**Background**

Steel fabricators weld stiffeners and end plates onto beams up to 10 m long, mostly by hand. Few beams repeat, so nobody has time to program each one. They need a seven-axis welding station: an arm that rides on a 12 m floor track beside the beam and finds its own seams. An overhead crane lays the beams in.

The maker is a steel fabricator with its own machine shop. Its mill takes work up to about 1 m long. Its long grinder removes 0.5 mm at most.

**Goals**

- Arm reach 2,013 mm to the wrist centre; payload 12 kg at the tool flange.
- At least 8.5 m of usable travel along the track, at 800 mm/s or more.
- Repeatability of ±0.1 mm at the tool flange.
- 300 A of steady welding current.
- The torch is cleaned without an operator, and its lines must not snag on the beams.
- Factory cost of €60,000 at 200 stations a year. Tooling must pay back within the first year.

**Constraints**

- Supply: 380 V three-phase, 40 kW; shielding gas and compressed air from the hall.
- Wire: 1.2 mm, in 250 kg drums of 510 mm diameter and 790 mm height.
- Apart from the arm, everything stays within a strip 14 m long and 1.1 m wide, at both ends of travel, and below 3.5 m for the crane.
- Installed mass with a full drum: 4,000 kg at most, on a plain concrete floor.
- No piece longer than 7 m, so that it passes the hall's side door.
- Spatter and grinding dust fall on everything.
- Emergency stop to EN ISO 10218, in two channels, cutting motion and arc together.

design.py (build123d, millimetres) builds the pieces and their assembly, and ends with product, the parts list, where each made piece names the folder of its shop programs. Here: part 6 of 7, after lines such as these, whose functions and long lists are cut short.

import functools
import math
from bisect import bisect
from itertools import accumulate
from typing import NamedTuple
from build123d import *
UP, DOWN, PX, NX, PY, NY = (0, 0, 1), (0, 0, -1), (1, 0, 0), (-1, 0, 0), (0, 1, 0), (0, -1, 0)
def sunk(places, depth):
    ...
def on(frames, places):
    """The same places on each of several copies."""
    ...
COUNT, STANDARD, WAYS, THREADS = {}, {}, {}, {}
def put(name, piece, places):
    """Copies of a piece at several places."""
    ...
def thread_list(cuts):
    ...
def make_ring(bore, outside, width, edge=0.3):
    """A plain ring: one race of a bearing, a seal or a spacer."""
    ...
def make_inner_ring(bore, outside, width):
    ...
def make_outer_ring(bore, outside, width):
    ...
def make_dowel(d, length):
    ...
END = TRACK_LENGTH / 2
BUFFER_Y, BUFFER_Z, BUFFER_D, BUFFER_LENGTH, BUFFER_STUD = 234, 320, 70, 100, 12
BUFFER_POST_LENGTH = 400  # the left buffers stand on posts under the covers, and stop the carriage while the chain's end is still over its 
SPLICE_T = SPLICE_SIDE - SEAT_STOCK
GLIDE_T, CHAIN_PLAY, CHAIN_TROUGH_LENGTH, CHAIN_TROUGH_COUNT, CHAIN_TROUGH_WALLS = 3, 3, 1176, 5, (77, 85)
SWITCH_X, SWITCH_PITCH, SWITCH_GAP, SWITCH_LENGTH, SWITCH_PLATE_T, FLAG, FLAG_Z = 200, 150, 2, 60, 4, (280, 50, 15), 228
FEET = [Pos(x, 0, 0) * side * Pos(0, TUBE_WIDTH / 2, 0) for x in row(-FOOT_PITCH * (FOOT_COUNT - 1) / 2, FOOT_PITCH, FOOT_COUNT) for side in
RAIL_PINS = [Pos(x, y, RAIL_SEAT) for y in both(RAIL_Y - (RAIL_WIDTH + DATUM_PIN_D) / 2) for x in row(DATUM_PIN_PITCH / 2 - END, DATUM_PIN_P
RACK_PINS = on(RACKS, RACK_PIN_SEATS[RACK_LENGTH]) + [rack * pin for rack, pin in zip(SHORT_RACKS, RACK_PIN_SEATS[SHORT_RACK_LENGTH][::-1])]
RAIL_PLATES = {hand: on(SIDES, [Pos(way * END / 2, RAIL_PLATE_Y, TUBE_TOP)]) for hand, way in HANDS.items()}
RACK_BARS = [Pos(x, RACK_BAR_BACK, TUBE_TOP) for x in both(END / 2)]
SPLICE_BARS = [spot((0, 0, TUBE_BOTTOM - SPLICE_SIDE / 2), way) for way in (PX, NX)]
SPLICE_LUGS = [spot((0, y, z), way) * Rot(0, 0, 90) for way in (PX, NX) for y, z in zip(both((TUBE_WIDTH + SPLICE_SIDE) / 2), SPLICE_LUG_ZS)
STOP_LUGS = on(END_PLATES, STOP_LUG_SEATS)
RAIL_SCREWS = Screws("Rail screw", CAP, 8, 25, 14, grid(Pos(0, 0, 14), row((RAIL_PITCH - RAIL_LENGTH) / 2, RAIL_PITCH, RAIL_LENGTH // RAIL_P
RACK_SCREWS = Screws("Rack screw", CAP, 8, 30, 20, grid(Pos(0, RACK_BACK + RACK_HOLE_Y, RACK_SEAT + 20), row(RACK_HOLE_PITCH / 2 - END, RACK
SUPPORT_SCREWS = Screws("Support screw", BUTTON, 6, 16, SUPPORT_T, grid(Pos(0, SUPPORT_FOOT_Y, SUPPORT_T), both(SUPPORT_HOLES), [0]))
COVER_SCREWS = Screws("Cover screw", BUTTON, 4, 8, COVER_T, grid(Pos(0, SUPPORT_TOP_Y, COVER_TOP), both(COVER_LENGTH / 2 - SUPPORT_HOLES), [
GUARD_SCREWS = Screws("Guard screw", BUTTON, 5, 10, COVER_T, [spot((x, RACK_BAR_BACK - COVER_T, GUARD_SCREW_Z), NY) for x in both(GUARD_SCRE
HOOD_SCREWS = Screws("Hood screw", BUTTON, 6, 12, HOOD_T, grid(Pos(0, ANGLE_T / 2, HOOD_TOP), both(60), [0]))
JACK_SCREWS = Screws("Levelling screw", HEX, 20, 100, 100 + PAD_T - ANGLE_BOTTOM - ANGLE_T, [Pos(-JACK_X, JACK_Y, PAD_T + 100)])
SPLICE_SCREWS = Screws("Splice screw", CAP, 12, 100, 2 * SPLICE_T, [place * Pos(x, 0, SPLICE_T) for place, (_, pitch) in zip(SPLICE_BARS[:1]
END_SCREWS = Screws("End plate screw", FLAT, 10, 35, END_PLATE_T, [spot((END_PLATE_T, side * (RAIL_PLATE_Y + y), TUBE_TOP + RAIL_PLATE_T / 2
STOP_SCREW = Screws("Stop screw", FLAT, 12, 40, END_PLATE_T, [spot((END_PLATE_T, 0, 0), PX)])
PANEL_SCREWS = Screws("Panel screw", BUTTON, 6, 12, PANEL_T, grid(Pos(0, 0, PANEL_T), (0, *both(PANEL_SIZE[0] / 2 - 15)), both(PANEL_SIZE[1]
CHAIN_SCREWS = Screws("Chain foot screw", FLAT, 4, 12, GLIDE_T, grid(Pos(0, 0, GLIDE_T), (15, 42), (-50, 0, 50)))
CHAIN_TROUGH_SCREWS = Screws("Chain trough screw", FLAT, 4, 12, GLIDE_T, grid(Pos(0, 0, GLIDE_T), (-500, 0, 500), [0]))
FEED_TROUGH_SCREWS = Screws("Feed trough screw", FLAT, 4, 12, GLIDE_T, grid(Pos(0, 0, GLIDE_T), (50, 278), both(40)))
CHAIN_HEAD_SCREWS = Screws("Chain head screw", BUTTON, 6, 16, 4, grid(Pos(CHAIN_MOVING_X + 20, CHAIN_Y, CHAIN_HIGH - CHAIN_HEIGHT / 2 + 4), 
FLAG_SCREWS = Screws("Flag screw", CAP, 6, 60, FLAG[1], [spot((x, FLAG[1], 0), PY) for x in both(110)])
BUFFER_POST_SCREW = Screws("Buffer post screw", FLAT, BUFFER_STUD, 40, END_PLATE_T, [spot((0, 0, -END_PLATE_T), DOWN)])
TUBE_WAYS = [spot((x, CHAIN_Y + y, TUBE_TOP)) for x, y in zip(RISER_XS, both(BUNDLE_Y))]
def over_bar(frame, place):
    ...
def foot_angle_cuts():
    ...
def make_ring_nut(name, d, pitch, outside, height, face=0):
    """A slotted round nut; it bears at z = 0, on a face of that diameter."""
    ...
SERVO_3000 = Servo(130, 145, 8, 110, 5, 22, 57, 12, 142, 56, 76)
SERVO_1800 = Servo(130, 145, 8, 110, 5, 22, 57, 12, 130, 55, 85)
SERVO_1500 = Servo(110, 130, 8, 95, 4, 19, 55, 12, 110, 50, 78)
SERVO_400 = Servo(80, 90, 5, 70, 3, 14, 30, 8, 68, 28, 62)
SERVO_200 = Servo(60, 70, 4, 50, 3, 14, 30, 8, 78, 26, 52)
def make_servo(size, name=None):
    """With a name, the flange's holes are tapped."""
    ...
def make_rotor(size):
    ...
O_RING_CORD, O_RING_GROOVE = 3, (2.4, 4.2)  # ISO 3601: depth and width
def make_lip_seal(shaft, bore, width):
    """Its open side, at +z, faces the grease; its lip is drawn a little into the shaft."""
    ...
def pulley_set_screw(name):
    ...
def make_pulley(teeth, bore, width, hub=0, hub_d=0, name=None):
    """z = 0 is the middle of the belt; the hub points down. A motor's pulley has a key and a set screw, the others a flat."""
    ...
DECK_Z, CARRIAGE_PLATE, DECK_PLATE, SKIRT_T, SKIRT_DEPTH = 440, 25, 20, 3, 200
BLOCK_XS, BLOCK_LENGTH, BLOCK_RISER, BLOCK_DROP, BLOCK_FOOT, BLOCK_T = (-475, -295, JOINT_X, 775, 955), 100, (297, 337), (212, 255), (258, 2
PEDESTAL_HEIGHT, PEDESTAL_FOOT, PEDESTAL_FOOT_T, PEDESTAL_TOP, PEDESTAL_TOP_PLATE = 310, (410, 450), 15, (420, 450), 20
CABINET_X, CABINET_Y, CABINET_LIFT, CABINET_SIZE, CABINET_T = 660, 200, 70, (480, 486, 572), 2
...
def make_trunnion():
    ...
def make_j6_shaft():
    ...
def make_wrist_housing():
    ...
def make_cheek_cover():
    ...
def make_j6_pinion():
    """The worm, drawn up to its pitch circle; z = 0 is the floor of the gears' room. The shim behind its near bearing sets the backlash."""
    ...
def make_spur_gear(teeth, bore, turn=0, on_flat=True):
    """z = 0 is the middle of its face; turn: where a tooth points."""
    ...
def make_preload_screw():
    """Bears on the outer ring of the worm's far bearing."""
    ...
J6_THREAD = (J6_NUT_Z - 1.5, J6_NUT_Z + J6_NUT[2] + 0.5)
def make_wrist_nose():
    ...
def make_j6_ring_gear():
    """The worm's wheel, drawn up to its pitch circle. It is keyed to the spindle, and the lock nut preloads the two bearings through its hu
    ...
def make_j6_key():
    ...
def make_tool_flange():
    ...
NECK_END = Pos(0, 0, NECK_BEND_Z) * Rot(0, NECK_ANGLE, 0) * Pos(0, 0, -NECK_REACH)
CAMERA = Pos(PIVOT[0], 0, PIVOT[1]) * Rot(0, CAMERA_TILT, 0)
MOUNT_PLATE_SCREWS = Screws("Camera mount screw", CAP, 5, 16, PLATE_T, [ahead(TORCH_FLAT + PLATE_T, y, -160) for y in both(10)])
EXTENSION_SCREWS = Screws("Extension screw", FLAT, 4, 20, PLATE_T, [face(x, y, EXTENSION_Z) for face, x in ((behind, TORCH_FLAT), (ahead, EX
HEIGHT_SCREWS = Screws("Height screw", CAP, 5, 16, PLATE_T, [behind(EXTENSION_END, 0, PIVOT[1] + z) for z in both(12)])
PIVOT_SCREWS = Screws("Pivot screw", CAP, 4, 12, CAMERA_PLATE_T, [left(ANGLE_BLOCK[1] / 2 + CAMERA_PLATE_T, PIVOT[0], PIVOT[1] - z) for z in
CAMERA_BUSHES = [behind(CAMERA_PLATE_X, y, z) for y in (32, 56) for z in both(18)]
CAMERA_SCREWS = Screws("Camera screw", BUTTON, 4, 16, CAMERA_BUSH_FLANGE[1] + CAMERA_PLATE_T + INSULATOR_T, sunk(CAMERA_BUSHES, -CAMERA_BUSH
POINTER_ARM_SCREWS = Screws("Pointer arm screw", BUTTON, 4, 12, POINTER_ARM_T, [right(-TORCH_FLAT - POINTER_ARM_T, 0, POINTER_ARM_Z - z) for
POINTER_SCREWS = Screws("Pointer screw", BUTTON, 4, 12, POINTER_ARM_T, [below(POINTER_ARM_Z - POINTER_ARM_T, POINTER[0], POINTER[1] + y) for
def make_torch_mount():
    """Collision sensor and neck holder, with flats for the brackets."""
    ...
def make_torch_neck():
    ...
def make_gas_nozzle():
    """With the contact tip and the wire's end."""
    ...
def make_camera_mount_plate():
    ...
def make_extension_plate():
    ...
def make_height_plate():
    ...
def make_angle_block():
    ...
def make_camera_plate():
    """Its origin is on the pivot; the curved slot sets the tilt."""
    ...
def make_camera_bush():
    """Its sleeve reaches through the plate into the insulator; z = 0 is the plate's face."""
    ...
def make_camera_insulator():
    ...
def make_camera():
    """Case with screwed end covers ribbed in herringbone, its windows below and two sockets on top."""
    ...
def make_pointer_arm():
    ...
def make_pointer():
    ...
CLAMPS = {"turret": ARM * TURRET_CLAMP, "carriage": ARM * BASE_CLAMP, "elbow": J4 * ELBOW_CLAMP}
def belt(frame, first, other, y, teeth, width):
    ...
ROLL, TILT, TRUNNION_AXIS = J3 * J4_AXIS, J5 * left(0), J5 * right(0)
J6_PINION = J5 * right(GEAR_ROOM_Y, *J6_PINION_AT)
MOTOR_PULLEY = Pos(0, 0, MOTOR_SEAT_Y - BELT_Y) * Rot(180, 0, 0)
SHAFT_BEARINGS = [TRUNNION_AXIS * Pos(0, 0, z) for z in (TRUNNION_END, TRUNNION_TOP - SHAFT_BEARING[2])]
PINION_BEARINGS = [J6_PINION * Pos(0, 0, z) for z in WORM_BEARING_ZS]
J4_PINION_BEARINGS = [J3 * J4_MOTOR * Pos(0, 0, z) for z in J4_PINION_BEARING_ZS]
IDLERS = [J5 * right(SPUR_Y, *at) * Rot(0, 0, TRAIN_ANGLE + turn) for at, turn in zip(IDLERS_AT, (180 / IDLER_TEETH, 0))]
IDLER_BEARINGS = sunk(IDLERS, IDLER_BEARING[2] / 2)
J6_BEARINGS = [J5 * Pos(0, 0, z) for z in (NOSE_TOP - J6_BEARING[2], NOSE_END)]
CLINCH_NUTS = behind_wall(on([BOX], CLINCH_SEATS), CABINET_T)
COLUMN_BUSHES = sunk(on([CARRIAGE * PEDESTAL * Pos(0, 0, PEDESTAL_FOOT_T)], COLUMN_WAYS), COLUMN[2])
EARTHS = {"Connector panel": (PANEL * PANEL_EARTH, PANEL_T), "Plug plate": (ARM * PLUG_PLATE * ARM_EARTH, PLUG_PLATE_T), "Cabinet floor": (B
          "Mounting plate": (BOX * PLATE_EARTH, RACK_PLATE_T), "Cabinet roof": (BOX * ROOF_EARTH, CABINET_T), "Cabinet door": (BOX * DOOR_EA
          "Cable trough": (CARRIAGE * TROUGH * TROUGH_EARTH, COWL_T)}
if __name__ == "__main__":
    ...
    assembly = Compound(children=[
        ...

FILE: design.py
        J4 * make_feeder_bracket(),  # Feeder bracket-1
        *BRACKET_SCREWS.placed(ROLL),  # Feeder bracket screw
        J4 * make_wire_feeder(),  # Wire feeder-1
        J4 * make_feeder_door(),  # Feeder door-1
        *FEEDER_SCREWS.placed(J4),  # Feeder screw

        J3 * J4_MOTOR * make_servo(SERVO_400),  # J4 motor-1
        J3 * J4_MOTOR * make_rotor(SERVO_400),  # J4 rotor-1
        J3 * J4_MOTOR * make_j4_pinion(),  # J4 pinion-1
        J3 * J4_MOTOR * make_j4_cartridge(),  # J4 cartridge-1
        J4_PINION_BEARINGS[0] * Pos(0, 0, -SHIM_T) * make_ring(25.1, 30, SHIM_T, 0.1),  # J4 shim-1
        J4_PINION_BEARINGS[1] * Pos(0, 0, J4_PINION_BEARING[2]) * make_ring_nut("J4 lock nut", J4_PINION_BEARING[0], 1.5, 38, 7, 30),  # J4 lock nut-1
        *put("J4 pinion bearing inner ring", make_inner_ring(*J4_PINION_BEARING), J4_PINION_BEARINGS),  # J4 pinion bearing inner ring
        *put("J4 pinion bearing outer ring", make_outer_ring(*J4_PINION_BEARING), J4_PINION_BEARINGS),  # J4 pinion bearing outer ring
        *J4_PLUGS.placed(J3),  # J4 grease plug
        *J4_MOTOR_SCREWS.placed(J3),  # J4 motor screw
        ROLL * make_j4_outer_ring(),  # J4 bearing outer ring-1
        ROLL * make_j4_inner_ring(),  # J4 bearing inner ring-1
        *J4_RACE_SCREWS.placed(ROLL),  # J4 bearing screw
        ROLL * make_j4_ring_gear(),  # J4 ring gear-1
        ROLL * Pos(0, 0, J4_BEARING_X - GEAR_SHIM_T) * make_j4_gear_shim(),  # J4 gear shim-1
        *J4_GEAR_SCREWS.placed(ROLL),  # J4 gear screw
        ROLL * below(BARREL_X[1] - 0.5) * make_lip_seal(*J4_FRONT_SEAL),  # J4 front seal-1
        ROLL * Pos(0, 0, BARREL_X[0] + 1) * make_lip_seal(*J4_REAR_SEAL),  # J4 rear seal-1
        ROLL * make_j4_flange(),  # J4 flange-1
        ROLL * make_j4_tube(),  # J4 tube-1
        *J4_FLANGE_SCREWS.placed(ROLL),  # J4 flange screw
        J4 * make_forearm(),  # Forearm-1
        *FOREARM_SCREWS.placed(ROLL),  # Forearm screw
        *put("Forearm dowel", make_dowel(*FOREARM_DOWEL), sunk(on([ROLL], FOREARM_DOWELS), FOREARM_DOWEL[1] / 2)),  # Forearm dowel
        J4 * make_left_side_cover(),  # Left side cover-1
        J4 * make_right_side_cover(),  # Right side cover-1
        *SIDE_COVER_SCREWS.placed(J4),  # Side cover screw

        *put("Wrist motor", make_servo(SERVO_200, "Wrist motor"), on([J4], WRIST_MOTORS)),  # Wrist motor
        *WRIST_MOTOR_SCREWS.placed(*on([J4], WRIST_MOTORS)),  # Wrist motor screw
        J4 * J5_MOTOR * make_rotor(SERVO_200),  # J5 rotor-1
        J4 * J5_MOTOR * MOTOR_PULLEY * make_pulley(MOTOR_TEETH, SERVO_200.shaft, BELT_WIDTH, 10, 24, "J5 motor pulley"),  # J5 motor pulley-1
        *pulley_set_screw("J5 set screw").placed(J4 * J5_MOTOR * MOTOR_PULLEY),  # J5 set screw
        belt(J4, J5_MOTOR_AT, (FOREARM, 0), BELT_Y, (MOTOR_TEETH, J5_TEETH), BELT_WIDTH),  # J5 belt-1
        J5 * left(BELT_Y) * make_pulley(J5_TEETH, 8, BELT_WIDTH),  # J5 pulley-1
        TILT * make_wave_case(),  # J5 reducer case-1
        TILT * make_wave_input(),  # J5 wave generator-1
        TILT * make_wave_output(),  # J5 reducer output-1
        *WAVE_SCREWS.placed(J5),  # J5 case screw
        J5 * make_wrist_housing(),  # Wrist housing-1
        *WRIST_SCREWS.placed(J5),  # Wrist screw
        J5 * make_cheek_cover(),  # Cheek cover-1
        *CHEEK_SCREWS.placed(J5),  # Cheek screw
        *put("Cheek dowel", make_dowel(IDLER_BEARING[0], 20), sunk(on([J5], CHEEK_DOWELS), DOWEL_DEPTH)),  # Cheek dowel
        TRUNNION_AXIS * make_trunnion(),  # Trunnion-1
        *TRUNNION_SCREWS.placed(J5),  # Trunnion screw
        TRUNNION_AXIS * Pos(0, 0, TRUNNION_END) * make_inner_ring(*TRUNNION_BEARING),  # Trunnion bearing inner ring-1
        TRUNNION_AXIS * Pos(0, 0, TRUNNION_END) * make_outer_ring(*TRUNNION_BEARING),  # Trunnion bearing outer ring-1

        J4 * J6_MOTOR * make_rotor(SERVO_200),  # J6 rotor-1
        J4 * J6_MOTOR * MOTOR_PULLEY * make_pulley(MOTOR_TEETH, SERVO_200.shaft, BELT_WIDTH, 10, 24, "J6 motor pulley"),  # J6 motor pulley-1
        *pulley_set_screw("J6 set screw").placed(J4 * J6_MOTOR * MOTOR_PULLEY),  # J6 set screw
        belt(J4, J6_MOTOR_AT, (FOREARM, 0), -BELT_Y, (MOTOR_TEETH, J6_TEETH), BELT_WIDTH),  # J6 belt-1
        J5 * right(-BELT_Y) * make_pulley(J6_TEETH, 8, BELT_WIDTH),  # J6 pulley-1
        TRUNNION_AXIS * make_j6_shaft(),  # J6 shaft-1
        *put("Shaft bearing inner ring", make_inner_ring(*SHAFT_BEARING), SHAFT_BEARINGS),  # Shaft bearing inner ring
        *put("Shaft bearing outer ring", make_outer_ring(*SHAFT_BEARING), SHAFT_BEARINGS),  # Shaft bearing outer ring
        J5 * right(SPUR_Y) * make_spur_gear(SHAFT_TEETH, 8, TRAIN_ANGLE),  # Shaft gear-1
        *put("Idler gear", make_spur_gear(IDLER_TEETH, IDLER_BEARING[1], on_flat=False), IDLERS),  # Idler gear
        *put("Idler bearing inner ring", make_inner_ring(*IDLER_BEARING), IDLER_BEARINGS),  # Idler bearing inner ring
        *put("Idler bearing outer ring", make_outer_ring(*IDLER_BEARING), IDLER_BEARINGS),  # Idler bearing outer ring
        *put("Idler spacer", make_ring(6.1, 10, IDLER_SPACER_T, 0.1), sunk(IDLER_BEARINGS, IDLER_SPACER_T) + sunk(IDLER_BEARINGS, -IDLER_BEARING[2])),  # Idler spacer
        J5 * right(SPUR_Y, *J6_PINION_AT) * make_spur_gear(PINION_TEETH, 8, TRAIN_ANGLE + 180 / PINION_TEETH),  # Pinion gear-1
        J6_PINION * Pos(0, 0, -WORM_SHOULDER - SHIM_T) * make_ring(20, PINION_BEARING[1] - 0.1, SHIM_T, 0.1),  # J6 shim-1
        J5 * WORM_MOUTH * make_preload_screw(),  # Preload screw-1
        *J6_PLUGS.placed(J5),  # J6 grease plug
        J6_PINION * make_j6_pinion(),  # J6 pinion-1
        *put("Pinion bearing inner ring", make_inner_ring(*PINION_BEARING), PINION_BEARINGS),  # Pinion bearing inner ring
        *put("Pinion bearing outer ring", make_outer_ring(*PINION_BEARING), PINION_BEARINGS),  # Pinion bearing outer ring
        J5 * below(J6_SEAL_Z) * make_lip_seal(*J6_SEAL),  # J6 seal-1
        J5 * make_wrist_nose(),  # Wrist nose-1
        *NOSE_RING_SCREWS.placed(J5),  # Nose screw
        *put("J6 bearing inner ring", make_inner_ring(*J6_BEARING), J6_BEARINGS),  # J6 bearing inner ring
        *put("J6 bearing outer ring", make_outer_ring(*J6_BEARING), J6_BEARINGS),  # J6 bearing outer ring
        J5 * make_j6_ring_gear(),  # J6 ring gear-1
        J5 * make_j6_key(),  # J6 key-1
        J5 * Pos(0, 0, J6_NUT_Z) * make_ring_nut("J6 lock nut", J6_NUT[0], FINE_PITCH, *J6_NUT[1:]),  # J6 lock nut-1
        J5 * make_tool_flange(),  # Tool flange-1

        J5 * make_torch_mount(),  # Torch mount-1
        *TORCH_SCREWS.placed(J5),  # Torch screw
        J5 * make_torch_neck(),  # Torch neck-1
        J5 * NECK_END * make_gas_nozzle(),  # Gas nozzle-1
        J5 * make_camera_mount_plate(),  # Camera mount plate-1
        *MOUNT_PLATE_SCREWS.placed(J5),  # Camera mount screw
        J5 * make_extension_plate(),  # Extension plate-1
        *EXTENSION_SCREWS.placed(J5),  # Extension screw
        J5 * make_height_plate(),  # Height plate-1
        *HEIGHT_SCREWS.placed(J5),  # Height screw
        J5 * make_angle_block(),  # Angle block-1
        *PIVOT_SCREWS.placed(J5),  # Pivot screw
        J5 * CAMERA * make_camera_plate(),  # Camera plate-1
        J5 * CAMERA * make_camera_insulator(),  # Camera insulator-1
        J5 * CAMERA * make_camera(),  # Camera-1
        *put("Camera bush", make_camera_bush(), on([J5 * CAMERA], CAMERA_BUSHES)),  # Camera bush
        *CAMERA_SCREWS.placed(J5 * CAMERA),  # Camera screw
        J5 * make_pointer_arm(),  # Pointer arm-1
        *POINTER_ARM_SCREWS.placed(J5),  # Pointer arm screw
        J5 * make_pointer(),  # Laser pointer-1
        *POINTER_SCREWS.placed(J5),  # Pointer screw
    ])

    # ------------------------------------------------------------ pieces, by the body that carries them

    def every(*names):
        return [f"{name}-{k + 1}" for name in names for k in range(COUNT.get(name, 1))]

    def made(material, finish, *names):
        return {n: {"folder": n.lower().replace(" ", "_"), "material": material, "finish": finish} for n in names}

    def screws(*names):
        return {n: {"bought": STANDARD[n]} for n in names}

    def bought(title, material, finish, grams, *names):
        return {n: {"bought": title, "material": material, "finish": finish, **({"grams": grams} if grams else {}), **({"threads": THREADS[n]} if n in THREADS else {})} for n in names}

    def fine_thread(male, d, place, depth):
        return {"male": male, "d": d, "pitch": FINE_PITCH, "from": point(place), "to": point(place * Pos(0, 0, -depth))}

    def point(place):
        return [round(v, 3) + 0 for v in place.position]

    def standard(title, *names):
        return {n: {"bought": title} for n in names}

    def feed_through(name):
        title = "insulated feed-through terminal 500 A for a hole of 30, with shell, bush and nut"
        return {**bought(title, "brass C360", "brass", 0, name, f"{name} nut"), **bought(title, "bakelite", PLASTIC, 0, f"{name} shell", f"{name} bush")}

    S355, S235, DC01, C45, GEAR_STEEL, IRON = "structural steel S355", "mild steel S235", "steel DC01", "steel C45", "case-hardening steel 16MnCr5", "ductile iron"
    CAST_ALLOY, ALLOY, SHEET_ALLOY, STAINLESS, NBR, FKM = "aluminium A356", "aluminium 6061-T6", "aluminium 5052-H32", "stainless steel 304", "rubber NBR", "rubber FKM"
    GREY, PALE, ORANGE, WHITE, DARK, BLACK, RED, SLATE = (f"#{c} paint" for c in ("8f8d8b", "bdbdbb", "f4451e", "ececec", "3a3a3c", "2b2b2d", "ee1118", "4c4f52"))
    STEEL, ZINC, SILVER, RUBBER, PLASTIC = "steel", "zinc steel", "aluminium", "black rubber", "#2b2b2d plastic"
    RACK_SET, GEARBOX, WELDING_SET = "helical rack and pinion set, module 3, hardened and ground", "planetary gearbox 15:1, frame 115", "pulse MIG power source 380 V 500 A on its water cooler"
    CYCLOID_1, CYCLOID_2, CYCLOID_3 = f"hollow cycloidal reducer 100C, {J1_CYCLOID}:1", "cycloidal reducer 125N, 145:1", "cycloidal reducer 42N, 126:1"
    HYPOID_4, WORM_SET, WAVE = "hypoid reducer gear set 60:1", "duplex worm reducer gear set 24:1, module 1.5, centres 44", "high-torque strain wave reducer size 20, 50:1, with input shaft and crossed roller"
    CROSSED_ROLLER, LAMP, BOOSTER, FEEDER = "crossed roller bearing 80 x 165 x 22", "signal lamp 24 V 2 W", "straightener and assist drive unit 24 V 40 W", "four-roll MIG feed unit 24 V 90 W"
    TORCH, CHAIN = "water-cooled robot torch 500 A, 45 degrees, with collision sensor", "closed gliding energy chain 150 x 56, R145, with end brackets"
    MAIN_SWITCH_SET = "three-pole main switch 400 V 63 A with neutral and earth terminals, shrouds, shaft and door interlock"
    insert = lambda ways, name: bought(f"slit insert 50 for a cable clamp, {ways} ways", "rubber EPDM", RUBBER, 0, name)
    servo = lambda power: f"AC servo motor {power} with 24 V brake and 23 bit absolute encoder"
    seal = lambda size, name, material=NBR: bought("lip seal {} x {} x {}".format(*size), material, RUBBER, 0, name)
    ring_seal = lambda size, name: bought(f"O-ring {size.pilot - 5} x {O_RING_CORD}", NBR, RUBBER, 0, name)
    hub_seal = lambda size, name: bought(f"O-ring {size.hub_ring()} x {O_RING_CORD}", NBR, RUBBER, 0, name)
    band = lambda length, width, name: bought(f"timing belt 3GT {length} long, {width} wide", "rubber CR", RUBBER, 0, name)
    pulley = lambda teeth, name: bought(f"timing pulley 3GT, {teeth} teeth", ALLOY, SILVER, 0, name)
    spur = lambda teeth, name: bought(f"spur gear module 1, {teeth} teeth, hardened and ground", GEAR_STEEL, STEEL, 0, name)
    angular = lambda number, grams, name: bought(f"angular-contact ball bearing {number}", "bearing steel 100Cr6", STEEL, grams, name)
    sealed = lambda number, name: bought(f"sealed ball bearing {number}-2RS", "bearing steel 100Cr6", STEEL, 0, name)  # they close the wrist's grease room

    BODIES = {
        "track": {
            **made(S355, GREY, "Left tube", "Right tube", "Splice bar", "Splice lug", "Foot angle", "Right rail plate", "Left rail plate", "Rack bar", "Stop lug"),
            **made(S355, GREY, "Right end plate", "Left end plate"), **made(S235, GREY, "Floor pad", "Connector panel", "Buffer post"), **made(S235, ZINC, "Limit flag"), **made(S355, ZINC, "Cover support"),
            **made(DC01, GREY, "Foot hood", "Chain trough", "Chain glide", "Feed trough", "Feed glide"), **made(DC01, ORANGE, "Rail cover", "Rack guard"),
            **bought("profiled guide rail size 30 x 4000", "bearing steel 100Cr6", STEEL, 17900, "Rail"), **bought(RACK_SET, C45, STEEL, 11200, "Rack"), **bought(RACK_SET, C45, STEEL, 5600, "Short rack"),
            **standard("ISO2338 8x16", "Rail pin"), **standard("ISO2338 8x40", "Rack pin"), **standard("ISO2338 12x60", "Splice dowel"), **standard("ISO4032 M12", "Splice nut"),
            **bought("resin anchor M16 with nut and washer", C45, ZINC, 0, "Anchor"), **standard("ISO4032 M20", "Lock nut"),
            **bought("cellular polyurethane buffer 70 x 100 with M12 stud, 380 J", "TPU", RUBBER, 400, "Buffer"), **bought(CHAIN, DC01, ZINC, 600, "Chain anchor"),
            **bought("twelve-pole panel socket M20 for the stop and gate loops", "zinc", ZINC, 45, "Safety socket"), **bought("back nut M20 x 1.5", "brass C360", ZINC, 0, "Safety socket nut"),
            **bought("emergency stop button 60, two channels", "PA6", "#d81e1e plastic", 100, "Track stop button"), **bought("back nut M22 x 1.5", "PA6", PLASTIC, 0, "Track stop nut"), **bought("grommet 16 x 8", "rubber EPDM", RUBBER, 0, "Earth grommet"),
            **bought("five-pole panel inlet 400 V 63 A, M40", "zinc", ZINC, 260, "Power socket"), **bought("panel socket M25", "zinc", ZINC, 60, "Data socket"),
            **bought("bulkhead quick coupling M16", "brass C360", "brass", 40, "Service coupling"), **bought("slotted ring nut M40 x 1.5", "brass C360", ZINC, 0, "Power socket nut"),
            **bought("back nut M25 x 1.5", "brass C360", ZINC, 0, "Data socket nut"), **bought("back nut M16 x 1.5", "brass C360", ZINC, 0, "Service coupling nut"),
            **feed_through("Work terminal"), **bought("grommet 50", "rubber EPDM", RUBBER, 0, "Tube grommet"),
            **screws("Splice screw", "Levelling screw", "Hood screw", "Rail screw", "Rack screw", "Flag screw", "Guard screw", "Support screw", "Cover screw", "Panel screw", "End plate screw", "Stop screw",
                     "Buffer post screw", "Chain foot screw", "Chain trough screw", "Feed trough screw", "Beam earth screw"),
        },
        "carriage": {
            **made(S355, GREY, "L block", "Carriage plate", "Deck plate", "Deck rib", "Drive mount", "Pedestal foot", "Pedestal column", "Pedestal gusset", "Pedestal top", "Chain boom", "Chain box", "Cleaner post", "Mast", "Mast stub", "Jib"),
            **made(S235, GREY, "Cleaner shelf", "Mast foot", "Mast cap", "Lamp plate", "Drum fence", "Cabinet post"), **made(S235, ZINC, "Striker", "Switch plate"),
            **made(DC01, GREY, "Nose skirt", "Tail skirt", "Flank skirt", "Near deck skirt", "Far deck skirt", "Cable duct", "Cable trough"),
            **made(DC01, PALE, "Cabinet shell", "Cabinet far wall", "Cabinet floor", "Cabinet roof", "Cabinet door", "Door rail"), **made("foam", RUBBER, "Door gasket"), **made(S235, ZINC, "Mounting plate"),
            **made(IRON, DARK, "Arm base"), **made(S235, DARK, "Plug plate", "Battery hatch"), **made(C45, STEEL, "Cable tube"), **made("FR4", "green", "Brake board", "Battery board"),
            **bought(CHAIN, "PA6-GF30", PLASTIC, 17400, "Cable chain"), **bought("runner block size 30, long", "bearing steel 100Cr6", STEEL, 1160, "Runner block"), **bought(GEARBOX, ALLOY, SILVER, 5600, "Track gearbox"),
            **bought(servo("400 V 1.8 kW"), ALLOY, BLACK, 6600, "Track motor"), **bought("inductive switch M12 x 1, 24 V, range 4", "brass C360", ZINC, 40, "Travel switch"),
            **bought("torch cleaning station 24 V, 6 bar", ALLOY, "#74b2e4 paint", 14000, "Torch cleaner"), **bought("grease pump 24 V 20 W with eleven metered outlets", "PA6", PALE, 1600, "Oil pump"),
            **bought("terminal box 400 V 63 A, 230 x 126 x 110, with five terminals, earth bar and glands", "PC", PALE, 1400, "Power box"), **bought("hexagon spacer M6 x 66", C45, ZINC, 0, "Trough spacer"),
            **bought(WELDING_SET, DC01, GREY, 6000, "Cooler plinth"), **bought(WELDING_SET, DC01, SLATE, 24000, "Cooler"), **bought(WELDING_SET, DC01, SLATE, 52000, "Welder"),
            **bought(WELDING_SET, DC01, RED, 2200, "Welder lid"), **bought(WELDING_SET, "ABS", RED, 1200, "Welder bezel"), **bought(WELDING_SET, "ABS", RED, 120, "Cooler bumper"),
            **bought("grommet 16", "rubber EPDM", RUBBER, 0, "Mast grommet"), **bought("ribbed tube plug 40 x 50", "HDPE", "#8f8d8b plastic", 0, "Jib plug"), **bought(LAMP, "ABS", "#ececec plastic", 120, "Lamp stem"), **bought(LAMP, "PC", "#8ee6a0 plastic", 60, "Lamp lens"),
            **bought("eye bolt DIN 580 M6", C45, ZINC, 0, "Eye bolt"), **bought("spring balancer 1 to 3 kg with two hooks", ALLOY, GREY, 1300, "Balancer"),
            **bought("wire drum 510 x 790", "MDF", "#e8851c paint", 9000, "Wire drum"), **bought("welding wire 1.2 mm, 250 kg", S235, "copper", 250000, "Wire coil"),
            **bought("drum hood 510", "PETG", "clear", 1300, "Drum hood"), **bought("lever-lock band clamp 520", "galvanised steel DX51D", ZINC, 350, "Hood ring"), **bought(BOOSTER, ALLOY, SILVER, 2400, "Wire booster"), **bought(BOOSTER, "PA6", PLASTIC, 60, "Conduit socket"),
            **bought("servo drive 400 V 3 kW with safe torque off and built-in braking resistor", "PC-ABS", PLASTIC, 2700, "Large drive"), **bought("servo drive 400 V 2 kW with safe torque off and built-in braking resistor", "PC-ABS", PLASTIC, 1500, "Medium drive"),
            **bought("servo drive 230 V 400 W with safe torque off and built-in braking resistor", "PC-ABS", PLASTIC, 900, "Small drive"), **bought("motion and safety controller 24 V 40 W with I/O and fieldbus", "PC-ABS", PALE, 1100, "Motion controller"),
            **bought("power supply 24 V 20 A 480 W", ALLOY, SILVER, 1000, "Power supply"), **bought("mains filter 400 V 30 A", DC01, ZINC, 1200, "Mains filter"),
            **bought("safety contactor 400 V 25 A, coil 24 V", "PA6", PALE, 550, "Safety contactor"), **bought(MAIN_SWITCH_SET, "PA6", PLASTIC, 320, "Main switch"),
            **bought(MAIN_SWITCH_SET, C45, ZINC, 0, "Main switch shaft"), **bought(MAIN_SWITCH_SET, "PA6", PLASTIC, 0, "Main switch coupling"), **bought("sealing grommet 32", "rubber EPDM", RUBBER, 0, "Supply grommet"),
            **bought("three-pole circuit breaker 400 V 20 A", "PA6", PALE, 380, "Drive breaker"), **bought("three-pole circuit breaker 400 V 40 A", "PA6", PALE, 380, "Welder breaker"),
            **bought("safety contactor 400 V 50 A, coil 24 V", "PA6", PALE, 950, "Welder contactor"), **bought("fuse block 24 V, four ways", "PA6", PALE, 90, "Fuse block"), **bought("padlockable knob for a 6 mm square", "PA6", PLASTIC, 0, "Main switch knob"),
            **bought("air filter cassette 120, G3", "PA6", PLASTIC, 0, "Fan filter frame"), **bought("air filter cassette 120, G3", "felt", PALE, 5, "Fan filter mat"),
            **bought("air filter cassette 230 x 170, G3", "PA6", PLASTIC, 0, "Vent filter frame"), **bought("air filter cassette 230 x 170, G3", "felt", PALE, 12, "Vent filter mat"), **bought("sealing grommet 28", "rubber EPDM", RUBBER, 0, "Welder grommet"),
            **bought("emergency stop button, two channels", "PA6", "#d81e1e plastic", 80, "Stop button"), **bought("back nut M22 x 1.5", "PA6", PLASTIC, 0, "Switch nut"),
            **bought("fan 120 x 25, 24 V 5 W", "PBT-GF30", PLASTIC, 180, "Cabinet fan"), **bought("bow handle 140", "PA6", PLASTIC, 0, "Cabinet handle"), **bought("membrane cable entry grommet 120, twenty-seven ways", "rubber EPDM", RUBBER, 0, "Cabinet grommet"),
            **bought("hexagon spacer M3 x 8", "brass C360", "brass", 0, "Brake board spacer", "Battery board spacer"),
            **bought("rectangular panel socket 16B, 500 V, 9 poles of 40 A, 17 of 10 A and earth", "aluminium A380", BLACK, 320, "Motor socket"),
            **feed_through("Weld terminal"), **bought("flanged bush 49 x 52 x 14", "PA6", PLASTIC, 0, "Tube bush"),
            **bought("shielded 41-pole signal socket M32", "zinc", BLACK, 120, "Arm socket"), **bought("back nut M32 x 1.5", "brass C360", ZINC, 0, "Arm socket nut"),
            **bought("panel coupling M16", "brass C360", ZINC, 35, "Arm coupling"), **bought("panel nut M16 x 1.5", "brass C360", ZINC, 0, "Arm coupling nut"),
            **bought("circular panel socket M16", "zinc", BLACK, 25, "Signal socket"), **bought("finger guard 120", "PA6", PLASTIC, 0, "Fan guard"), **bought("rubber bush 42", "rubber EPDM", RUBBER, 0, "Column bush"),
            **bought("felt grease brush M8", "brass C360", "brass", 60, "Grease brush"), **bought("non-slip mat 510 x 3", "rubber NR", RUBBER, 0, "Drum mat"), **bought("back nut M16 x 1.5", "brass C360", ZINC, 0, "Booster nut"),
            **bought("ring lug DIN 46234 6-16", "copper", ZINC, 0, "Earth lug"), **bought("toothed lock washer DIN 6798 A 6.4", C45, ZINC, 0, "Earth washer"), **bought("grommet 32", "rubber EPDM", RUBBER, 0, "Trough grommet"),
            **standard("STUD M6x16", "Earth stud"), **standard("ISO4032 M6", "Earth nut", "Chain head nut", "Eye bolt nut"),
            **standard("ISO4032 M4", "Fan nut"), **standard("CLINCH M4", "Clinch nut"), **standard("ISO4035 M12x1", "Travel switch nut"), **hub_seal(J1_REDUCER, "J1 hub O-ring"),
            **bought(CYCLOID_1, C45, STEEL, 8600, "J1 reducer carrier"), **standard("ISO2338 10x24", "Base dowel", "Pedestal dowel"), **standard("ISO7089 M12", "Mount washer"),
            **screws("Runner screw", "Block screw", "Nose skirt screw", "Tail skirt screw", "Flank skirt screw", "Deck skirt screw", "Mount screw", "Gearbox screw", "Track motor screw", "Pedestal screw", "Chain head screw",
                     "Cleaner screw", "Duct screw", "Trough screw", "Pump screw", "Power box screw", "Plinth screw", "Mast screw", "Lamp screw", "Cabinet screw", "Roof screw", "Door screw", "Mounting plate screw", "Module screw",
                     "Brake board screw", "Fan screw", "Handle screw", "Base screw", "Plug plate screw", "Battery board screw", "Hatch screw", "Earth screw", "J1 carrier screw",
                     "Striker screw", "Switch plate screw", "Vent screw", "Main switch screw", "Motor socket screw"),
        },
        "track pinion": {**bought(RACK_SET, GEAR_STEEL, STEEL, 1400, "Track pinion"), **bought(GEARBOX, C45, STEEL, 1900, "Gearbox output"), **bought("washer ISO 7094 12", S235, ZINC, 0, "Pinion washer"), **screws("Pinion screw")},
        "track rotor": {**bought(servo("400 V 1.8 kW"), C45, STEEL, 2400, "Track rotor"), **bought(GEARBOX, C45, STEEL, 500, "Gearbox input"), **screws("Track set screw")},
        "turret": {
            **made(IRON, WHITE, "Turret"), **made(ALLOY, "#55565a paint", "J2 motor flange"), **made(S235, ZINC, "Harness bracket"),
            **bought(CYCLOID_1, C45, STEEL, 9400, "J1 reducer case"), **bought(CYCLOID_2, C45, STEEL, 6200, "J2 reducer case"), **bought(servo("400 V 3 kW"), ALLOY, BLACK, 8800, "J1 motor", "J2 motor"),
            **bought("ball bearing 61814", "bearing steel 100Cr6", STEEL, 80, "J1 bearing outer ring"), **seal(J1_SEAL, "J1 seal"), **seal(J2_SEAL, "J2 seal", FKM),
            **ring_seal(J1_REDUCER, "J1 O-ring"), **ring_seal(J2_REDUCER, "J2 O-ring"), **bought("half of a two-screw cable clamp 50", "PA6", PLASTIC, 0, "Harness clamp"), **insert("twenty", "Clamp insert"),
            **screws("Harness bracket screw", "Harness clamp screw", "J1 case screw", "J1 grease plug", "J1 motor screw", "J2 case screw", "J2 grease plug", "J2 motor screw"),
        },
        "j1 gear": {**made(GEAR_STEEL, STEEL, "Centre gear"), **bought(CYCLOID_1, C45, STEEL, 900, "J1 input shaft"), **bought("ball bearing 61814", "bearing steel 100Cr6", STEEL, 60, "J1 bearing inner ring"), **screws("J1 gear screw")},
        "j1 rotor": {**made(GEAR_STEEL, STEEL, "J1 pinion"), **bought(servo("400 V 3 kW"), C45, STEEL, 2900, "J1 rotor"), **screws("J1 set screw")},
        "j2 rotor": {**bought(servo("400 V 3 kW"), C45, STEEL, 2900, "J2 rotor"), **bought(CYCLOID_2, GEAR_STEEL, STEEL, 700, "J2 input gear"), **screws("J2 set screw")},
        "upper arm": {
            **made(IRON, WHITE, "Upper arm"), **made("PA12", DARK, "Shoulder cover", "Elbow cover"), **bought("slit grommet 45, seventeen ways", "rubber EPDM", RUBBER, 0, "Harness grommet"), **hub_seal(J2_REDUCER, "J2 hub O-ring"), **hub_seal(J3_REDUCER, "J3 hub O-ring"),
            **bought(CYCLOID_2, C45, STEEL, 7700, "J2 reducer carrier"), **bought(CYCLOID_3, C45, STEEL, 3800, "J3 reducer carrier"), **screws("J2 carrier screw", "J3 carrier screw", "Window screw"),
        },

        "elbow": {
            **made(CAST_ALLOY, WHITE, "Elbow"), **made(S235, GREY, "Feeder bracket"), **made(ALLOY, "#55565a paint", "J4 cartridge"), **insert("sixteen", "Elbow clamp insert"),
            **bought(CYCLOID_3, C45, STEEL, 2500, "J3 reducer case"), **bought(servo("400 V 1.5 kW"), ALLOY, BLACK, 4400, "J3 motor"), **bought(servo("230 V 400 W"), ALLOY, "#55565a paint", 1500, "J4 motor"),
            **bought(CROSSED_ROLLER, "bearing steel 100Cr6", STEEL, 1500, "J4 bearing outer ring"), **bought("blanking plug 44", "HDPE", "#55565a plastic", 0, "Web cap"),
            **bought(FEEDER, "PA6-GF30", "#5a5c5e plastic", 5600, "Wire feeder"), **bought(FEEDER, "ABS", "#e00a10 plastic", 500, "Feeder door"),
            **seal(J3_SEAL, "J3 seal", FKM), **seal(J4_FRONT_SEAL, "J4 front seal"), **seal(J4_REAR_SEAL, "J4 rear seal"), **ring_seal(J3_REDUCER, "J3 O-ring"), **angular("7905", 25, "J4 pinion bearing outer ring"),
            **screws("J3 case screw", "Elbow grease plug", "J3 motor screw", "Feeder bracket screw", "Feeder screw", "J4 motor screw", "J4 bearing screw", "J4 grease plug"),
        },
        "j3 rotor": {**bought(servo("400 V 1.5 kW"), C45, STEEL, 1600, "J3 rotor"), **bought(CYCLOID_3, GEAR_STEEL, STEEL, 550, "J3 input gear"), **screws("J3 set screw")},
        "j4 rotor": {
            **bought(servo("230 V 400 W"), C45, STEEL, 450, "J4 rotor"), **bought(HYPOID_4, GEAR_STEEL, STEEL, 180, "J4 pinion"), **angular("7905", 18, "J4 pinion bearing inner ring"),
            **bought("shim ring 25 x 30, chosen to fit", C45, STEEL, 0, "J4 shim"), **bought("slotted lock nut M25 x 1.5", C45, STEEL, 0, "J4 lock nut"),
        },
        "forearm": {
            **made(CAST_ALLOY, WHITE, "Forearm"), **made(ALLOY, WHITE, "J4 flange"), **made(C45, STEEL, "J4 tube", "Trunnion"), **made(DC01, STEEL, "J4 gear shim"), **made("PA12", WHITE, "Left side cover", "Right side cover"),
            **bought(CROSSED_ROLLER, "bearing steel 100Cr6", STEEL, 1100, "J4 bearing inner ring"), **bought(HYPOID_4, GEAR_STEEL, STEEL, 2100, "J4 ring gear"),
            **bought(servo("230 V 200 W"), ALLOY, BLACK, 900, "Wrist motor"), **bought(WAVE, C45, STEEL, 330, "J5 reducer case"), **band(828, BELT_WIDTH, "J5 belt"),
            **band(648, BELT_WIDTH, "J6 belt"), **sealed("6805", "Trunnion bearing inner ring"), **sealed("688", "Shaft bearing outer ring"), **standard("ISO2338 6x16", "Forearm dowel"),
            **screws("J4 gear screw", "J4 flange screw", "Forearm screw", "Side cover screw", "Wrist motor screw", "J5 case screw", "Trunnion screw"),
        },
        "j5 rotor": {**bought(servo("230 V 200 W"), C45, STEEL, 350, "J5 rotor"), **pulley(MOTOR_TEETH, "J5 motor pulley"), **screws("J5 set screw")},
        "j5 input": {**bought(WAVE, C45, STEEL, 100, "J5 wave generator"), **pulley(J5_TEETH, "J5 pulley")},
        "wrist": {
            **made(ALLOY, WHITE, "Wrist housing", "Cheek cover", "Wrist nose"), **made(C45, "blackened steel", "Preload screw"), **bought(WAVE, C45, STEEL, 550, "J5 reducer output"),
            **angular("71812-2RS", 60, "J6 bearing outer ring"), **angular("7000", 12, "Pinion bearing outer ring"), **seal(J6_SEAL, "J6 seal"), **bought("shim ring 20 x 26, chosen to fit", C45, STEEL, 0, "J6 shim"),
            **sealed("6805", "Trunnion bearing outer ring"), **standard("BEARING 626", "Idler bearing inner ring"), **bought("spacer ring 6 x 10", C45, STEEL, 0, "Idler spacer"),
            **standard("ISO2338 6x20", "Cheek dowel"), **screws("Wrist screw", "Cheek screw", "Nose screw", "J6 grease plug"),
        },
        "j6 rotor": {**bought(servo("230 V 200 W"), C45, STEEL, 350, "J6 rotor"), **pulley(MOTOR_TEETH, "J6 motor pulley"), **screws("J6 set screw")},
        "j6 shaft": {**made(C45, STEEL, "J6 shaft"), **pulley(J6_TEETH, "J6 pulley"), **spur(SHAFT_TEETH, "Shaft gear"), **sealed("688", "Shaft bearing inner ring")},
        "upper idler": {**spur(IDLER_TEETH, "Idler gear"), **standard("BEARING 626", "Idler bearing outer ring")},
        "j6 pinion": {**bought(WORM_SET, GEAR_STEEL, STEEL, 80, "J6 pinion"), **spur(PINION_TEETH, "Pinion gear"), **angular("7000", 7, "Pinion bearing inner ring")},
        "flange": {
            **made(C45, "blackened steel", "Tool flange"), **made(ALLOY, SILVER, "Camera mount plate", "Extension plate", "Height plate", "Angle block"), **made(SHEET_ALLOY, SILVER, "Camera plate"),
            **made("phenolic laminate", "#6b3f1d plastic", "Camera insulator"), **made(STAINLESS, STAINLESS, "Pointer arm"),
            **bought(WORM_SET, "phosphor bronze", "bronze", 240, "J6 ring gear"), **angular("71812-2RS", 45, "J6 bearing inner ring"),
            **bought("parallel key DIN 6885-3 6 x 4 x 20", C45, STEEL, 0, "J6 key"), **bought("slotted lock nut M58 x 1", C45, STEEL, 0, "J6 lock nut"),
            **bought(TORCH, ALLOY, SILVER, 1300, "Torch mount"), **bought(TORCH, "brass C360", "brass", 600, "Torch neck"), **bought(TORCH, "copper", "chrome", 90, "Gas nozzle"),
            **bought("laser seam camera 24 V 12 W", ALLOY, "#7b7c80 paint", 900, "Camera"), **bought("line laser pointer 24 V 1 W", ALLOY, BLACK, 180, "Laser pointer"),
            **bought("insulating shoulder bush for M4, 6 x 4.5", "PPS-GF40", PLASTIC, 0, "Camera bush"),
            **screws("Torch screw", "Camera mount screw", "Extension screw", "Height screw", "Pivot screw", "Camera screw", "Pointer arm screw", "Pointer screw"),
        },
    }
    PIECES = {name: piece for pieces in BODIES.values() for name, piece in pieces.items()}
    PIECES["Foot angle"]["threads"] = thread_list(foot_angle_cuts())
    PIECES["Hood ring"]["flexible"] = True
    PIECES["Tool flange"]["threads"] = [fine_thread(True, J6_NUT[0], Pos(0, 0, J6_THREAD[1]), J6_THREAD[1] - J6_THREAD[0])]
    PIECES["Preload screw"]["threads"] = [fine_thread(True, PRELOAD_D, Location(), PRELOAD_THREAD)]
    PIECES["Wrist housing"]["threads"] = [fine_thread(False, PRELOAD_D, WORM_MOUTH, PRELOAD_THREAD + 2)]
    MEMBERS = {name: every(*pieces) for name, pieces in BODIES.items()}
    BEAM_WASHER, BEAM_LUG = (every(name)[len(EARTHS)] for name in ("Earth washer", "Earth lug"))
    for copy in ("Earth stud-1", "Earth lug-1", "Earth washer-1", "Earth nut-1", BEAM_WASHER, BEAM_LUG):
        MEMBERS["carriage"].remove(copy)
        MEMBERS["track"].append(copy)
    # each clamp: its lower half, insert and upper half, and its two screws
    CLAMP_SETS = {on_body: [f"Harness clamp-{2 * k + 1}", copy, f"Harness clamp-{2 * k + 2}", *every("Harness clamp screw")[2 * k:2 * k + 2]]
                  for k, (on_body, copy) in enumerate(zip(CLAMPS, every("Clamp insert", "Elbow clamp insert")))}
    for on_body, copies in CLAMP_SETS.items():
        MEMBERS["turret"] = [copy for copy in MEMBERS["turret"] if copy not in copies]
        MEMBERS[on_body] += [copy for copy in copies if copy not in MEMBERS[on_body]]
    MEMBERS["upper idler"], MEMBERS["lower idler"] = MEMBERS["upper idler"][::2], MEMBERS["upper idler"][1::2]

    # ------------------------------------------------------------ joins, axes and drives

    def joined(how, first, *others):
        first = first if first[-1].isdigit() and "-" in first[-3:] else first + "-1"
        return [[other, first, how] for other in every(*others)]

    def tube_under(place):
        return "Right tube-1" if place.position.X > 0 else "Left tube-1"

    ON_TUBES = {"Foot angle": FEET, "Right rail plate": RAIL_PLATES["right"], "Left rail plate": RAIL_PLATES["left"], "Rack bar": RACK_BARS, "Stop lug": STOP_LUGS,
                "Splice bar": sunk(SPLICE_BARS, SPLICE_T), "Splice lug": sunk(SPLICE_LUGS, SPLICE_T)}
    GLIDE_TROUGHS = every("Chain trough")[CHAIN_TROUGH_COUNT:]
    # Glue is retaining compound on round seats, where a key or flat carries the torque; every screw and lock nut on the carriage and the arm is set with threadlocker.
    JOINS = [
        *([copy, tube_under(place), "weld"] for name, places in ON_TUBES.items() for copy, place in zip(every(name), places)),
        *([dowel, lug, "press"] for dowel, lug in zip(every("Splice dowel"), every("Splice lug"))),
        *joined("weld", "Feed trough", "Feed glide"), *([glide, GLIDE_TROUGHS[k // 2], "weld"] for k, glide in enumerate(every("Chain glide"))),
        *([pin, bar, "press"] for pins, places, name, frames in (("Rail pin", RAIL_PINS, "Right rail plate", RAIL_PLATES["right"]), ("Rail pin", RAIL_PINS, "Left rail plate", RAIL_PLATES["left"]), ("Rack pin", RACK_PINS, "Rack bar", RACK_BARS))
          for pin, place in zip(every(pins), places) for bar, frame in zip(every(name), frames) if over_bar(frame, place)),
        *joined("weld", "Pedestal column", "Pedestal foot", "Pedestal top", "Pedestal gusset", "Chain boom"), *joined("weld", "Pedestal foot", "Pedestal gusset"), *joined("weld", "Pedestal top", "Pedestal gusset"),
        *joined("weld", "Chain boom", "Chain box", "Cleaner post"), *joined("weld", "Cleaner post", "Cleaner shelf"), *joined("weld", "Deck plate", "Deck rib", "Drum fence"), *joined("weld", "Cabinet shell", "Cabinet far wall", "Cabinet floor"), *joined("weld", "Cabinet far wall", "Cabinet floor"),
        *joined("weld", "Mast", "Mast foot", "Mast cap"), *joined("weld", "Mast stub", "Mast cap", "Jib", "Lamp plate"), *joined("press", "Jib", "Jib plug"), *joined("linked", "Balancer", "Eye bolt"),
        *joined("glue", "Deck plate", "Drum mat"), *joined("rests", "Drum mat", "Wire drum"), *joined("rests", "Wire drum", "Wire coil"), *joined("clamp", "Wire drum", "Hood ring"), *joined("clamp", "Drum hood", "Hood ring"),
        *joined("weld", "Cabinet shell", "Door rail"), *joined("weld", "Cabinet far wall", "Door rail"), *joined("glue", "Cabinet door", "Door gasket"), *joined("press", "Main switch coupling", "Main switch knob"),
        *([stud, f"{sheet}-1", "press"] for stud, sheet in zip(every("Earth stud"), EARTHS)),
        *([nut, "Cabinet far wall-1" if place.position.Y > CABINET_Y else "Cabinet shell-1", "press"] for nut, place in zip(every("Clinch nut"), CLINCH_NUTS)),
        *joined("press", "Pedestal top", "Base dowel"), *joined("press", "Carriage plate", "Pedestal dowel"), *joined("glue", "Arm base", "Cable tube"), *joined("press", "Cable tube", "Tube bush"), *joined("snap", "Upper arm", "Harness grommet"),
        *([half, copies[1], "clamp"] for copies in CLAMP_SETS.values() for half in copies[:3:2]),
        *joined("press", "Turret", "J1 seal"), *joined("glue", "Turret", "J1 bearing outer ring"), *joined("press", "Centre gear", "J1 bearing inner ring"),
        *joined("press", "J2 motor flange", "J2 seal"), *joined("press", "J4 cartridge", "J4 pinion bearing outer ring"), *joined("press", "J4 pinion", "J4 pinion bearing inner ring"),
        *joined("press", "Elbow", "J3 seal", "J4 front seal", "J4 rear seal"), *joined("snap", "Elbow", "Web cap"), *joined("glue", "J4 flange", "J4 tube"), *joined("press", "Forearm", "Forearm dowel"),
        *joined("glue", "J5 wave generator", "J5 pulley"), *joined("glue", "J6 shaft", "J6 pulley", "Shaft gear"), *joined("glue", "J6 pinion", "Pinion gear"),
        *([race, gear, "press"] for race, gear in zip(every("Idler bearing outer ring"), every("Idler gear"))),
        *joined("glue", "Trunnion", "Trunnion bearing inner ring"), *joined("press", "Trunnion", "Shaft bearing outer ring"), *joined("press", "Cheek cover", "Trunnion bearing outer ring"),
        *joined("press", "J6 shaft", "Shaft bearing inner ring"), *joined("press", "J6 pinion", "Pinion bearing inner ring"),
        *joined("press", "Wrist housing", "J6 seal", "Cheek dowel", "Pinion bearing outer ring"), *joined("press", "Wrist nose", "J6 bearing outer ring"), *joined("press", "Tool flange", "J6 bearing inner ring"),
    ]

    def hinge(name, on_body, place, axis, limits=None, moves=None):
        return {"name": name, "type": "hinge", "on": on_body, "moves": moves or name, "at": point(place), "axis": axis, **({"range": limits} if limits else {})}

    def geared(follows, drive, ratio, first, other, unit=True):
        return {"follows": follows, "drive": drive, "ratio": round(ratio, 5), "between": [first, other], **({"unit": True} if unit else {})}

    def belted(follows, drive, first, other, band):
        return {"follows": follows, "drive": drive, "between": every(first, other), "belt": every(band)[0]}

    def drive(joint, motor, rotor, rated, peak, speed):
        return {"joint": joint, "by": [motor, rotor], "rated": rated, "peak": peak, "speed": speed, "brake": True}

    # ------------------------------------------------------------ order of assembly

    FORWARD, BACK, LEFT, RIGHT = NY, PY, PX, NX

    def first(*names):
        return {"put": every(*names)}

    def fitted(way, travel, *names):
        return {"put": [c for n in names for c in ([n] if n[0] == "@" or n[-1].isdigit() else every(n))], "from": list(way), "travel": travel}

    def singly(way, travel, *names):
        return [fitted(way, travel, copy) for copy in every(*names)]

    def outward(name, places, way, travel):
        """Each copy from the side that way looks to in its own place."""
        ways = [tuple(round(v, 4) + 0 for v in (p * Pos(way)).position - p.position) for p in places]
        return [fitted(w, travel, *(c for c, own in zip(every(name), ways) if own == w)) for w in dict.fromkeys(ways)]

    def screwed(*names, travel=0):
        return [fitted(way, travel or WAYS[n][1], *(c for c, own in zip(every(n), WAYS[n][0]) if own == way)) for n in names for way in dict.fromkeys(WAYS[n][0])]

    def laid_on(how, name):
        return {"put": every(name), "in_place": how}

    def group(name, *steps):
        return {"group": name, "steps": list(steps)}

    def bearing(way, travel, name, k=1):
        return fitted(way, travel, f"{name} inner ring-{k}", f"{name} outer ring-{k}")

    def earthed(sheet):
        k, way = list(EARTHS).index(sheet) + 1, EARTHS[sheet][0].z_axis.direction
        toward = lambda sense: [round(sense * v, 4) + 0 for v in way]
        return [fitted(toward(-1), 20, f"Earth stud-{k}"), *(fitted(toward(1), 18, f"Earth {piece}-{k}") for piece in ("washer", "lug", "nut"))]

    def half(tube, *more):
        """A tube with all that is welded to it."""
        steps = [*outward("Foot angle", FEET, PY, 30), *singly(UP, 30, "Right rail plate", "Left rail plate", "Rack bar"), fitted(UP, 120, "Stop lug", "Splice lug"), fitted(DOWN, 10, "Splice bar")]
        steps = [{**step, "put": [copy for copy in step["put"] if [copy, f"{tube}-1", "weld"] in JOINS]} for step in steps]
        return group(tube.lower(), first(tube), *(step for step in steps if step["put"]), *more)

    def with_glides(trough):
        return [group(trough.lower(), {"put": [trough]}, fitted(UP, 60, *(glide for glide, other, _ in JOINS if other == trough))), fitted(UP, 100, f"@{trough.lower()}")]

    def clamped(on_body, way):
        copies = CLAMP_SETS[on_body]
        return [*(fitted(way, 30, copy) for copy in copies[:3]), fitted(way, CLAMP_SCREWS.length + 5, *copies[3:])]

    def motor_with(name, gear, way):
        return group(f"{name} drive", first(f"{name} motor", f"{name} rotor"), fitted(way, 70, gear), *(screwed(f"{name} set screw", travel=20) if f"{name} set screw" in WAYS else ()))

    SWITCH_BLOCK = every("L block")[2 * BLOCK_XS.index(SWITCH_X)]
    CAMERA_OUT, CLEANER_UP = (J5 * CAMERA).x_axis.direction, CLEANER.z_axis.direction
    CAMERA_OUT, CLEANER_UP = [round(v, 4) + 0 for v in CAMERA_OUT], [round(v, 4) + 0 for v in CLEANER_UP]
    ORDER = [
        first("Floor pad"), half("Left tube", fitted(PX, 40, "Splice dowel")), fitted(UP, 300, "@left tube"), half("Right tube"), fitted(PX, 60, "@right tube"), *screwed("Splice screw"), fitted(NX, 30, "Splice nut"),
        *outward("Tube grommet", TUBE_WAYS, UP, 20), fitted(PY, 20, "Earth grommet"), fitted(UP, 30, "Lock nut"), *screwed("Levelling screw"),
        fitted(UP, 130, "Anchor"), fitted(UP, 180, "Foot hood"), *screwed("Hood screw"), fitted(UP, 20, "Rail pin"), *singly(UP, 40, "Rail"), *screwed("Rail screw"),
        fitted(UP, 40, "Rack", "Short rack"), *screwed("Rack screw"), fitted(UP, 50, "Rack pin"), fitted(PY, 20, "Limit flag"), *screwed("Flag screw"),
        *singly(UP, 100, "Chain trough")[:CHAIN_TROUGH_COUNT], *(step for trough in every("Feed trough") + GLIDE_TROUGHS for step in with_glides(trough)), *screwed("Chain trough screw", "Feed trough screw"),
        *singly(UP, 80, "Rack guard"), *screwed("Guard screw"),
        group("switches", {"put": [SWITCH_BLOCK]}, fitted(DOWN, 10, "Switch plate"), *screwed("Switch plate screw"), fitted(UP, 30, "Travel switch"),
              fitted(UP, 50, *every("Travel switch nut")[:2]), fitted(DOWN, 30, *every("Travel switch nut")[2:])),
        *(fitted(NX, END + x + 100, *every("Runner block")[2 * k:2 * k + 2]) for k, x in reversed(list(enumerate(BLOCK_XS)))),
        fitted(UP, 80, *(copy for copy in every("L block") if copy != SWITCH_BLOCK)), fitted(UP, 100, "@switches"), *screwed("Runner screw"), *outward("Striker", STRIKERS, UP, 20), *screwed("Striker screw"),
        fitted(UP, 110, "Cover support"), *screwed("Support screw"), *singly(UP, 140, "Rail cover"), *screwed("Cover screw"),
        group("panel", first("Connector panel"), *earthed("Connector panel"), fitted(PY, 55, "Power socket", "Data socket", "Safety socket", "Track stop button", "Service coupling", "Work terminal shell"),
              fitted(PY, 60, "Work terminal"), fitted(NY, 30, "Work terminal bush"), fitted(NY, 50, "Power socket nut", "Data socket nut", "Safety socket nut", "Track stop nut", "Service coupling nut", "Work terminal nut")),
        fitted(PY, 60, "@panel"), *screwed("Panel screw"), fitted(PY, 10, BEAM_WASHER), fitted(PY, 10, BEAM_LUG), *screwed("Beam earth screw"),
        group("right end", first("Right end plate"), fitted(NX, 20, "Buffer-1", "Buffer-2")), fitted(PX, 100, "@right end"),
        group("left end", first("Left end plate"), fitted(PX, 20, "Buffer post"), *screwed("Buffer post screw"), fitted(PX, 20, "Buffer-3", "Buffer-4")),
        fitted(NX, BUFFER_POST_LENGTH + BUFFER_LENGTH + 20, "@left end"), *screwed("End plate screw", "Stop screw"),
        fitted(UP, 130, "Chain anchor"), *screwed("Chain foot screw"),

        group("track drive", first("Drive mount"), fitted(DOWN, 20, "Grease brush"), fitted(UP, 100, "Track gearbox", "Gearbox output", "Gearbox input"), *screwed("Gearbox screw"), fitted(DOWN, 60, "Track pinion"),
              fitted(DOWN, 10, "Pinion washer"), *screwed("Pinion screw")),
        {"put": ["@track drive"], "path": [[0, 25, 0], [0, 0, 120]]}, fitted(UP, 200, "Carriage plate"), fitted(UP, 10, "Mount washer"), *screwed("Mount screw"),
        group("deck", first("Deck plate"), fitted(DOWN, 20, "Deck rib"), fitted(UP, 20, "Drum fence")), fitted(UP, 30, "@deck"), *screwed("Block screw"), fitted(UP, 230, "Drum mat"), fitted(UP, SKIRT_DEPTH + 20, "Nose skirt"), *screwed("Nose skirt screw"),
        *(fitted(UP, 10, every(name)[-1]) for name in ("Earth washer", "Earth lug")), *screwed("Earth screw"), fitted(UP, 20, "Pedestal dowel"),
        group("pedestal", first("Pedestal foot"), fitted(UP, 20, "Pedestal column"), fitted(UP, 300, "Pedestal gusset"), fitted(UP, 20, "Pedestal top"), fitted(NX, 20, "Chain boom"), fitted(NX, 20, "Chain box"),
              fitted(UP, 20, "Cleaner post"), fitted(CLEANER_UP, 20, "Cleaner shelf"), fitted(UP, 20, "Base dowel"), *outward("Column bush", COLUMN_BUSHES, UP, 460)),
        fitted(UP, 30, "@pedestal"), *screwed("Pedestal screw", travel=PEDESTAL_HEIGHT + 40), {"put": ["Cable chain-1"], "path": [[-700, 0, 0], [0, 0, 150]]},
        *screwed("Chain head screw", travel=110), fitted(DOWN, 15, "Chain head nut"), fitted(CLEANER_UP, 100, "Torch cleaner"), *screwed("Cleaner screw"),
        fitted(UP, 320, "Cable duct"), *screwed("Duct screw"), fitted(UP, 20, "Trough spacer"),
        group("trough", first("Cable trough"), *earthed("Cable trough"), fitted(UP, 20, "Trough grommet"), fitted(UP, 20, "Oil pump", "Power box"), *screwed("Pump screw", "Power box screw")),
        fitted(UP, 380, "@trough"), *screwed("Trough screw"), fitted(PX, 15, "Supply grommet-1"),
        fitted(UP, 70, "Track motor", "Track rotor"), *screwed("Track motor screw"), *screwed("Track set screw", travel=70),

        # The J1 bearing covers the gear's screws, so it is pressed on after them, over a tube that backs the input shaft through the carrier's bore.
        group("J1 reducer", first("J1 reducer case", "J1 reducer carrier", "J1 input shaft"), laid_on("opened", "J1 O-ring"), fitted(DOWN, 10, "J1 hub O-ring"), fitted(UP, 20, "Centre gear"), *screwed("J1 gear screw"),
              bearing(UP, 15, "J1 bearing")),
        group("turret", first("Turret"), fitted(DOWN, 100, "J1 seal"), fitted(DOWN, 90, "@J1 reducer"), *screwed("J1 case screw")),
        group("plug plate", first("Plug plate"), *earthed("Plug plate"), fitted(LEFT, 25, "Arm socket", "Weld terminal shell", "Arm coupling", "Signal socket"), fitted(LEFT, 60, "Weld terminal"),
              fitted(RIGHT, 30, "Weld terminal bush"), fitted(RIGHT, 25, "Arm socket nut", "Weld terminal nut", "Arm coupling nut"), fitted(LEFT, 25, "Motor socket"), *screwed("Motor socket screw")),
        group("hatch", first("Battery hatch"), fitted(FORWARD, 15, "Battery board spacer"), fitted(FORWARD, 15, "Battery board"), *screwed("Battery board screw")),
        motor_with("J1", "J1 pinion", DOWN),
        group("base", first("Arm base"), fitted(UP, 100, "@turret"), *screwed("J1 carrier screw", travel=100), fitted(DOWN, 240, "Cable tube"),
              fitted(LEFT, 25, "@plug plate"), *screwed("Plug plate screw"), fitted(UP, 70, "@J1 drive"), *screwed("J1 motor screw", "J1 grease plug"),
              fitted(DOWN, 70, "Tube bush-1"), fitted(UP, 20, "Tube bush-2"), fitted(UP, 30, "Harness bracket"), *screwed("Harness bracket screw"), *clamped("turret", LEFT), *clamped("carriage", DOWN)),
        fitted(UP, 30, "@base"), *screwed("Base screw"), {"put": ["@hatch"], "path": [[0, 10, 0], [0, 0, 3], [0, 80, 0]]}, *screwed("Hatch screw"),

        group("J2 reducer", first("J2 reducer case", "J2 reducer carrier"), laid_on("opened", "J2 O-ring"), fitted(RIGHT, 10, "J2 hub O-ring")), fitted(LEFT, 130, "@J2 reducer"),
        fitted(LEFT, 60, "J2 motor flange"), *screwed("J2 case screw", "J2 grease plug"), fitted(LEFT, 25, "J2 seal"), motor_with("J2", "J2 input gear", RIGHT), fitted(LEFT, 120, "@J2 drive"), *screwed("J2 motor screw"),
        fitted(RIGHT, 20, "Upper arm"), *screwed("J2 carrier screw"), fitted(BACK, 30, "Harness grommet"),
        group("J3 reducer", first("J3 reducer case", "J3 reducer carrier"), laid_on("opened", "J3 O-ring"), fitted(RIGHT, 10, "J3 hub O-ring")), motor_with("J3", "J3 input gear", RIGHT),
        group("elbow", first("Elbow"), fitted(RIGHT, 80, "@J3 reducer"), *screwed("J3 case screw", "Elbow grease plug", "J4 grease plug"), fitted(LEFT, 45, "J3 seal"), fitted(LEFT, 150, "@J3 drive"), *screwed("J3 motor screw"),
              fitted(LEFT, 15, "Web cap-1"), fitted(RIGHT, 15, "Web cap-2")),
        fitted(LEFT, 20, "@elbow"), *screwed("J3 carrier screw"), fitted(RIGHT, 15, "Shoulder cover", "Elbow cover"), *screwed("Window screw"),

        fitted(BACK, 20, "J4 rear seal"), group("J4 bearing", first("J4 bearing inner ring", "J4 bearing outer ring"), fitted(BACK, 10, "J4 gear shim"), fitted(BACK, 20, "J4 ring gear"), *screwed("J4 gear screw")),
        fitted(FORWARD, 110, "@J4 bearing"), *screwed("J4 bearing screw"), fitted(FORWARD, 20, "J4 front seal"),
        group("J4 spindle", first("J4 flange"), fitted(BACK, 35, "J4 tube")), fitted(FORWARD, 200, "@J4 spindle"), *screwed("J4 flange screw"),
        # The first bearing is pressed onto the pinion by its inner ring, then into the cartridge by its outer ring; the second by both rings at once, with pinion and cartridge on one stepped anvil.
        group("J4 pinion", first("J4 pinion"), fitted(LEFT, 35, "J4 shim"), bearing(LEFT, 35, "J4 pinion bearing")),
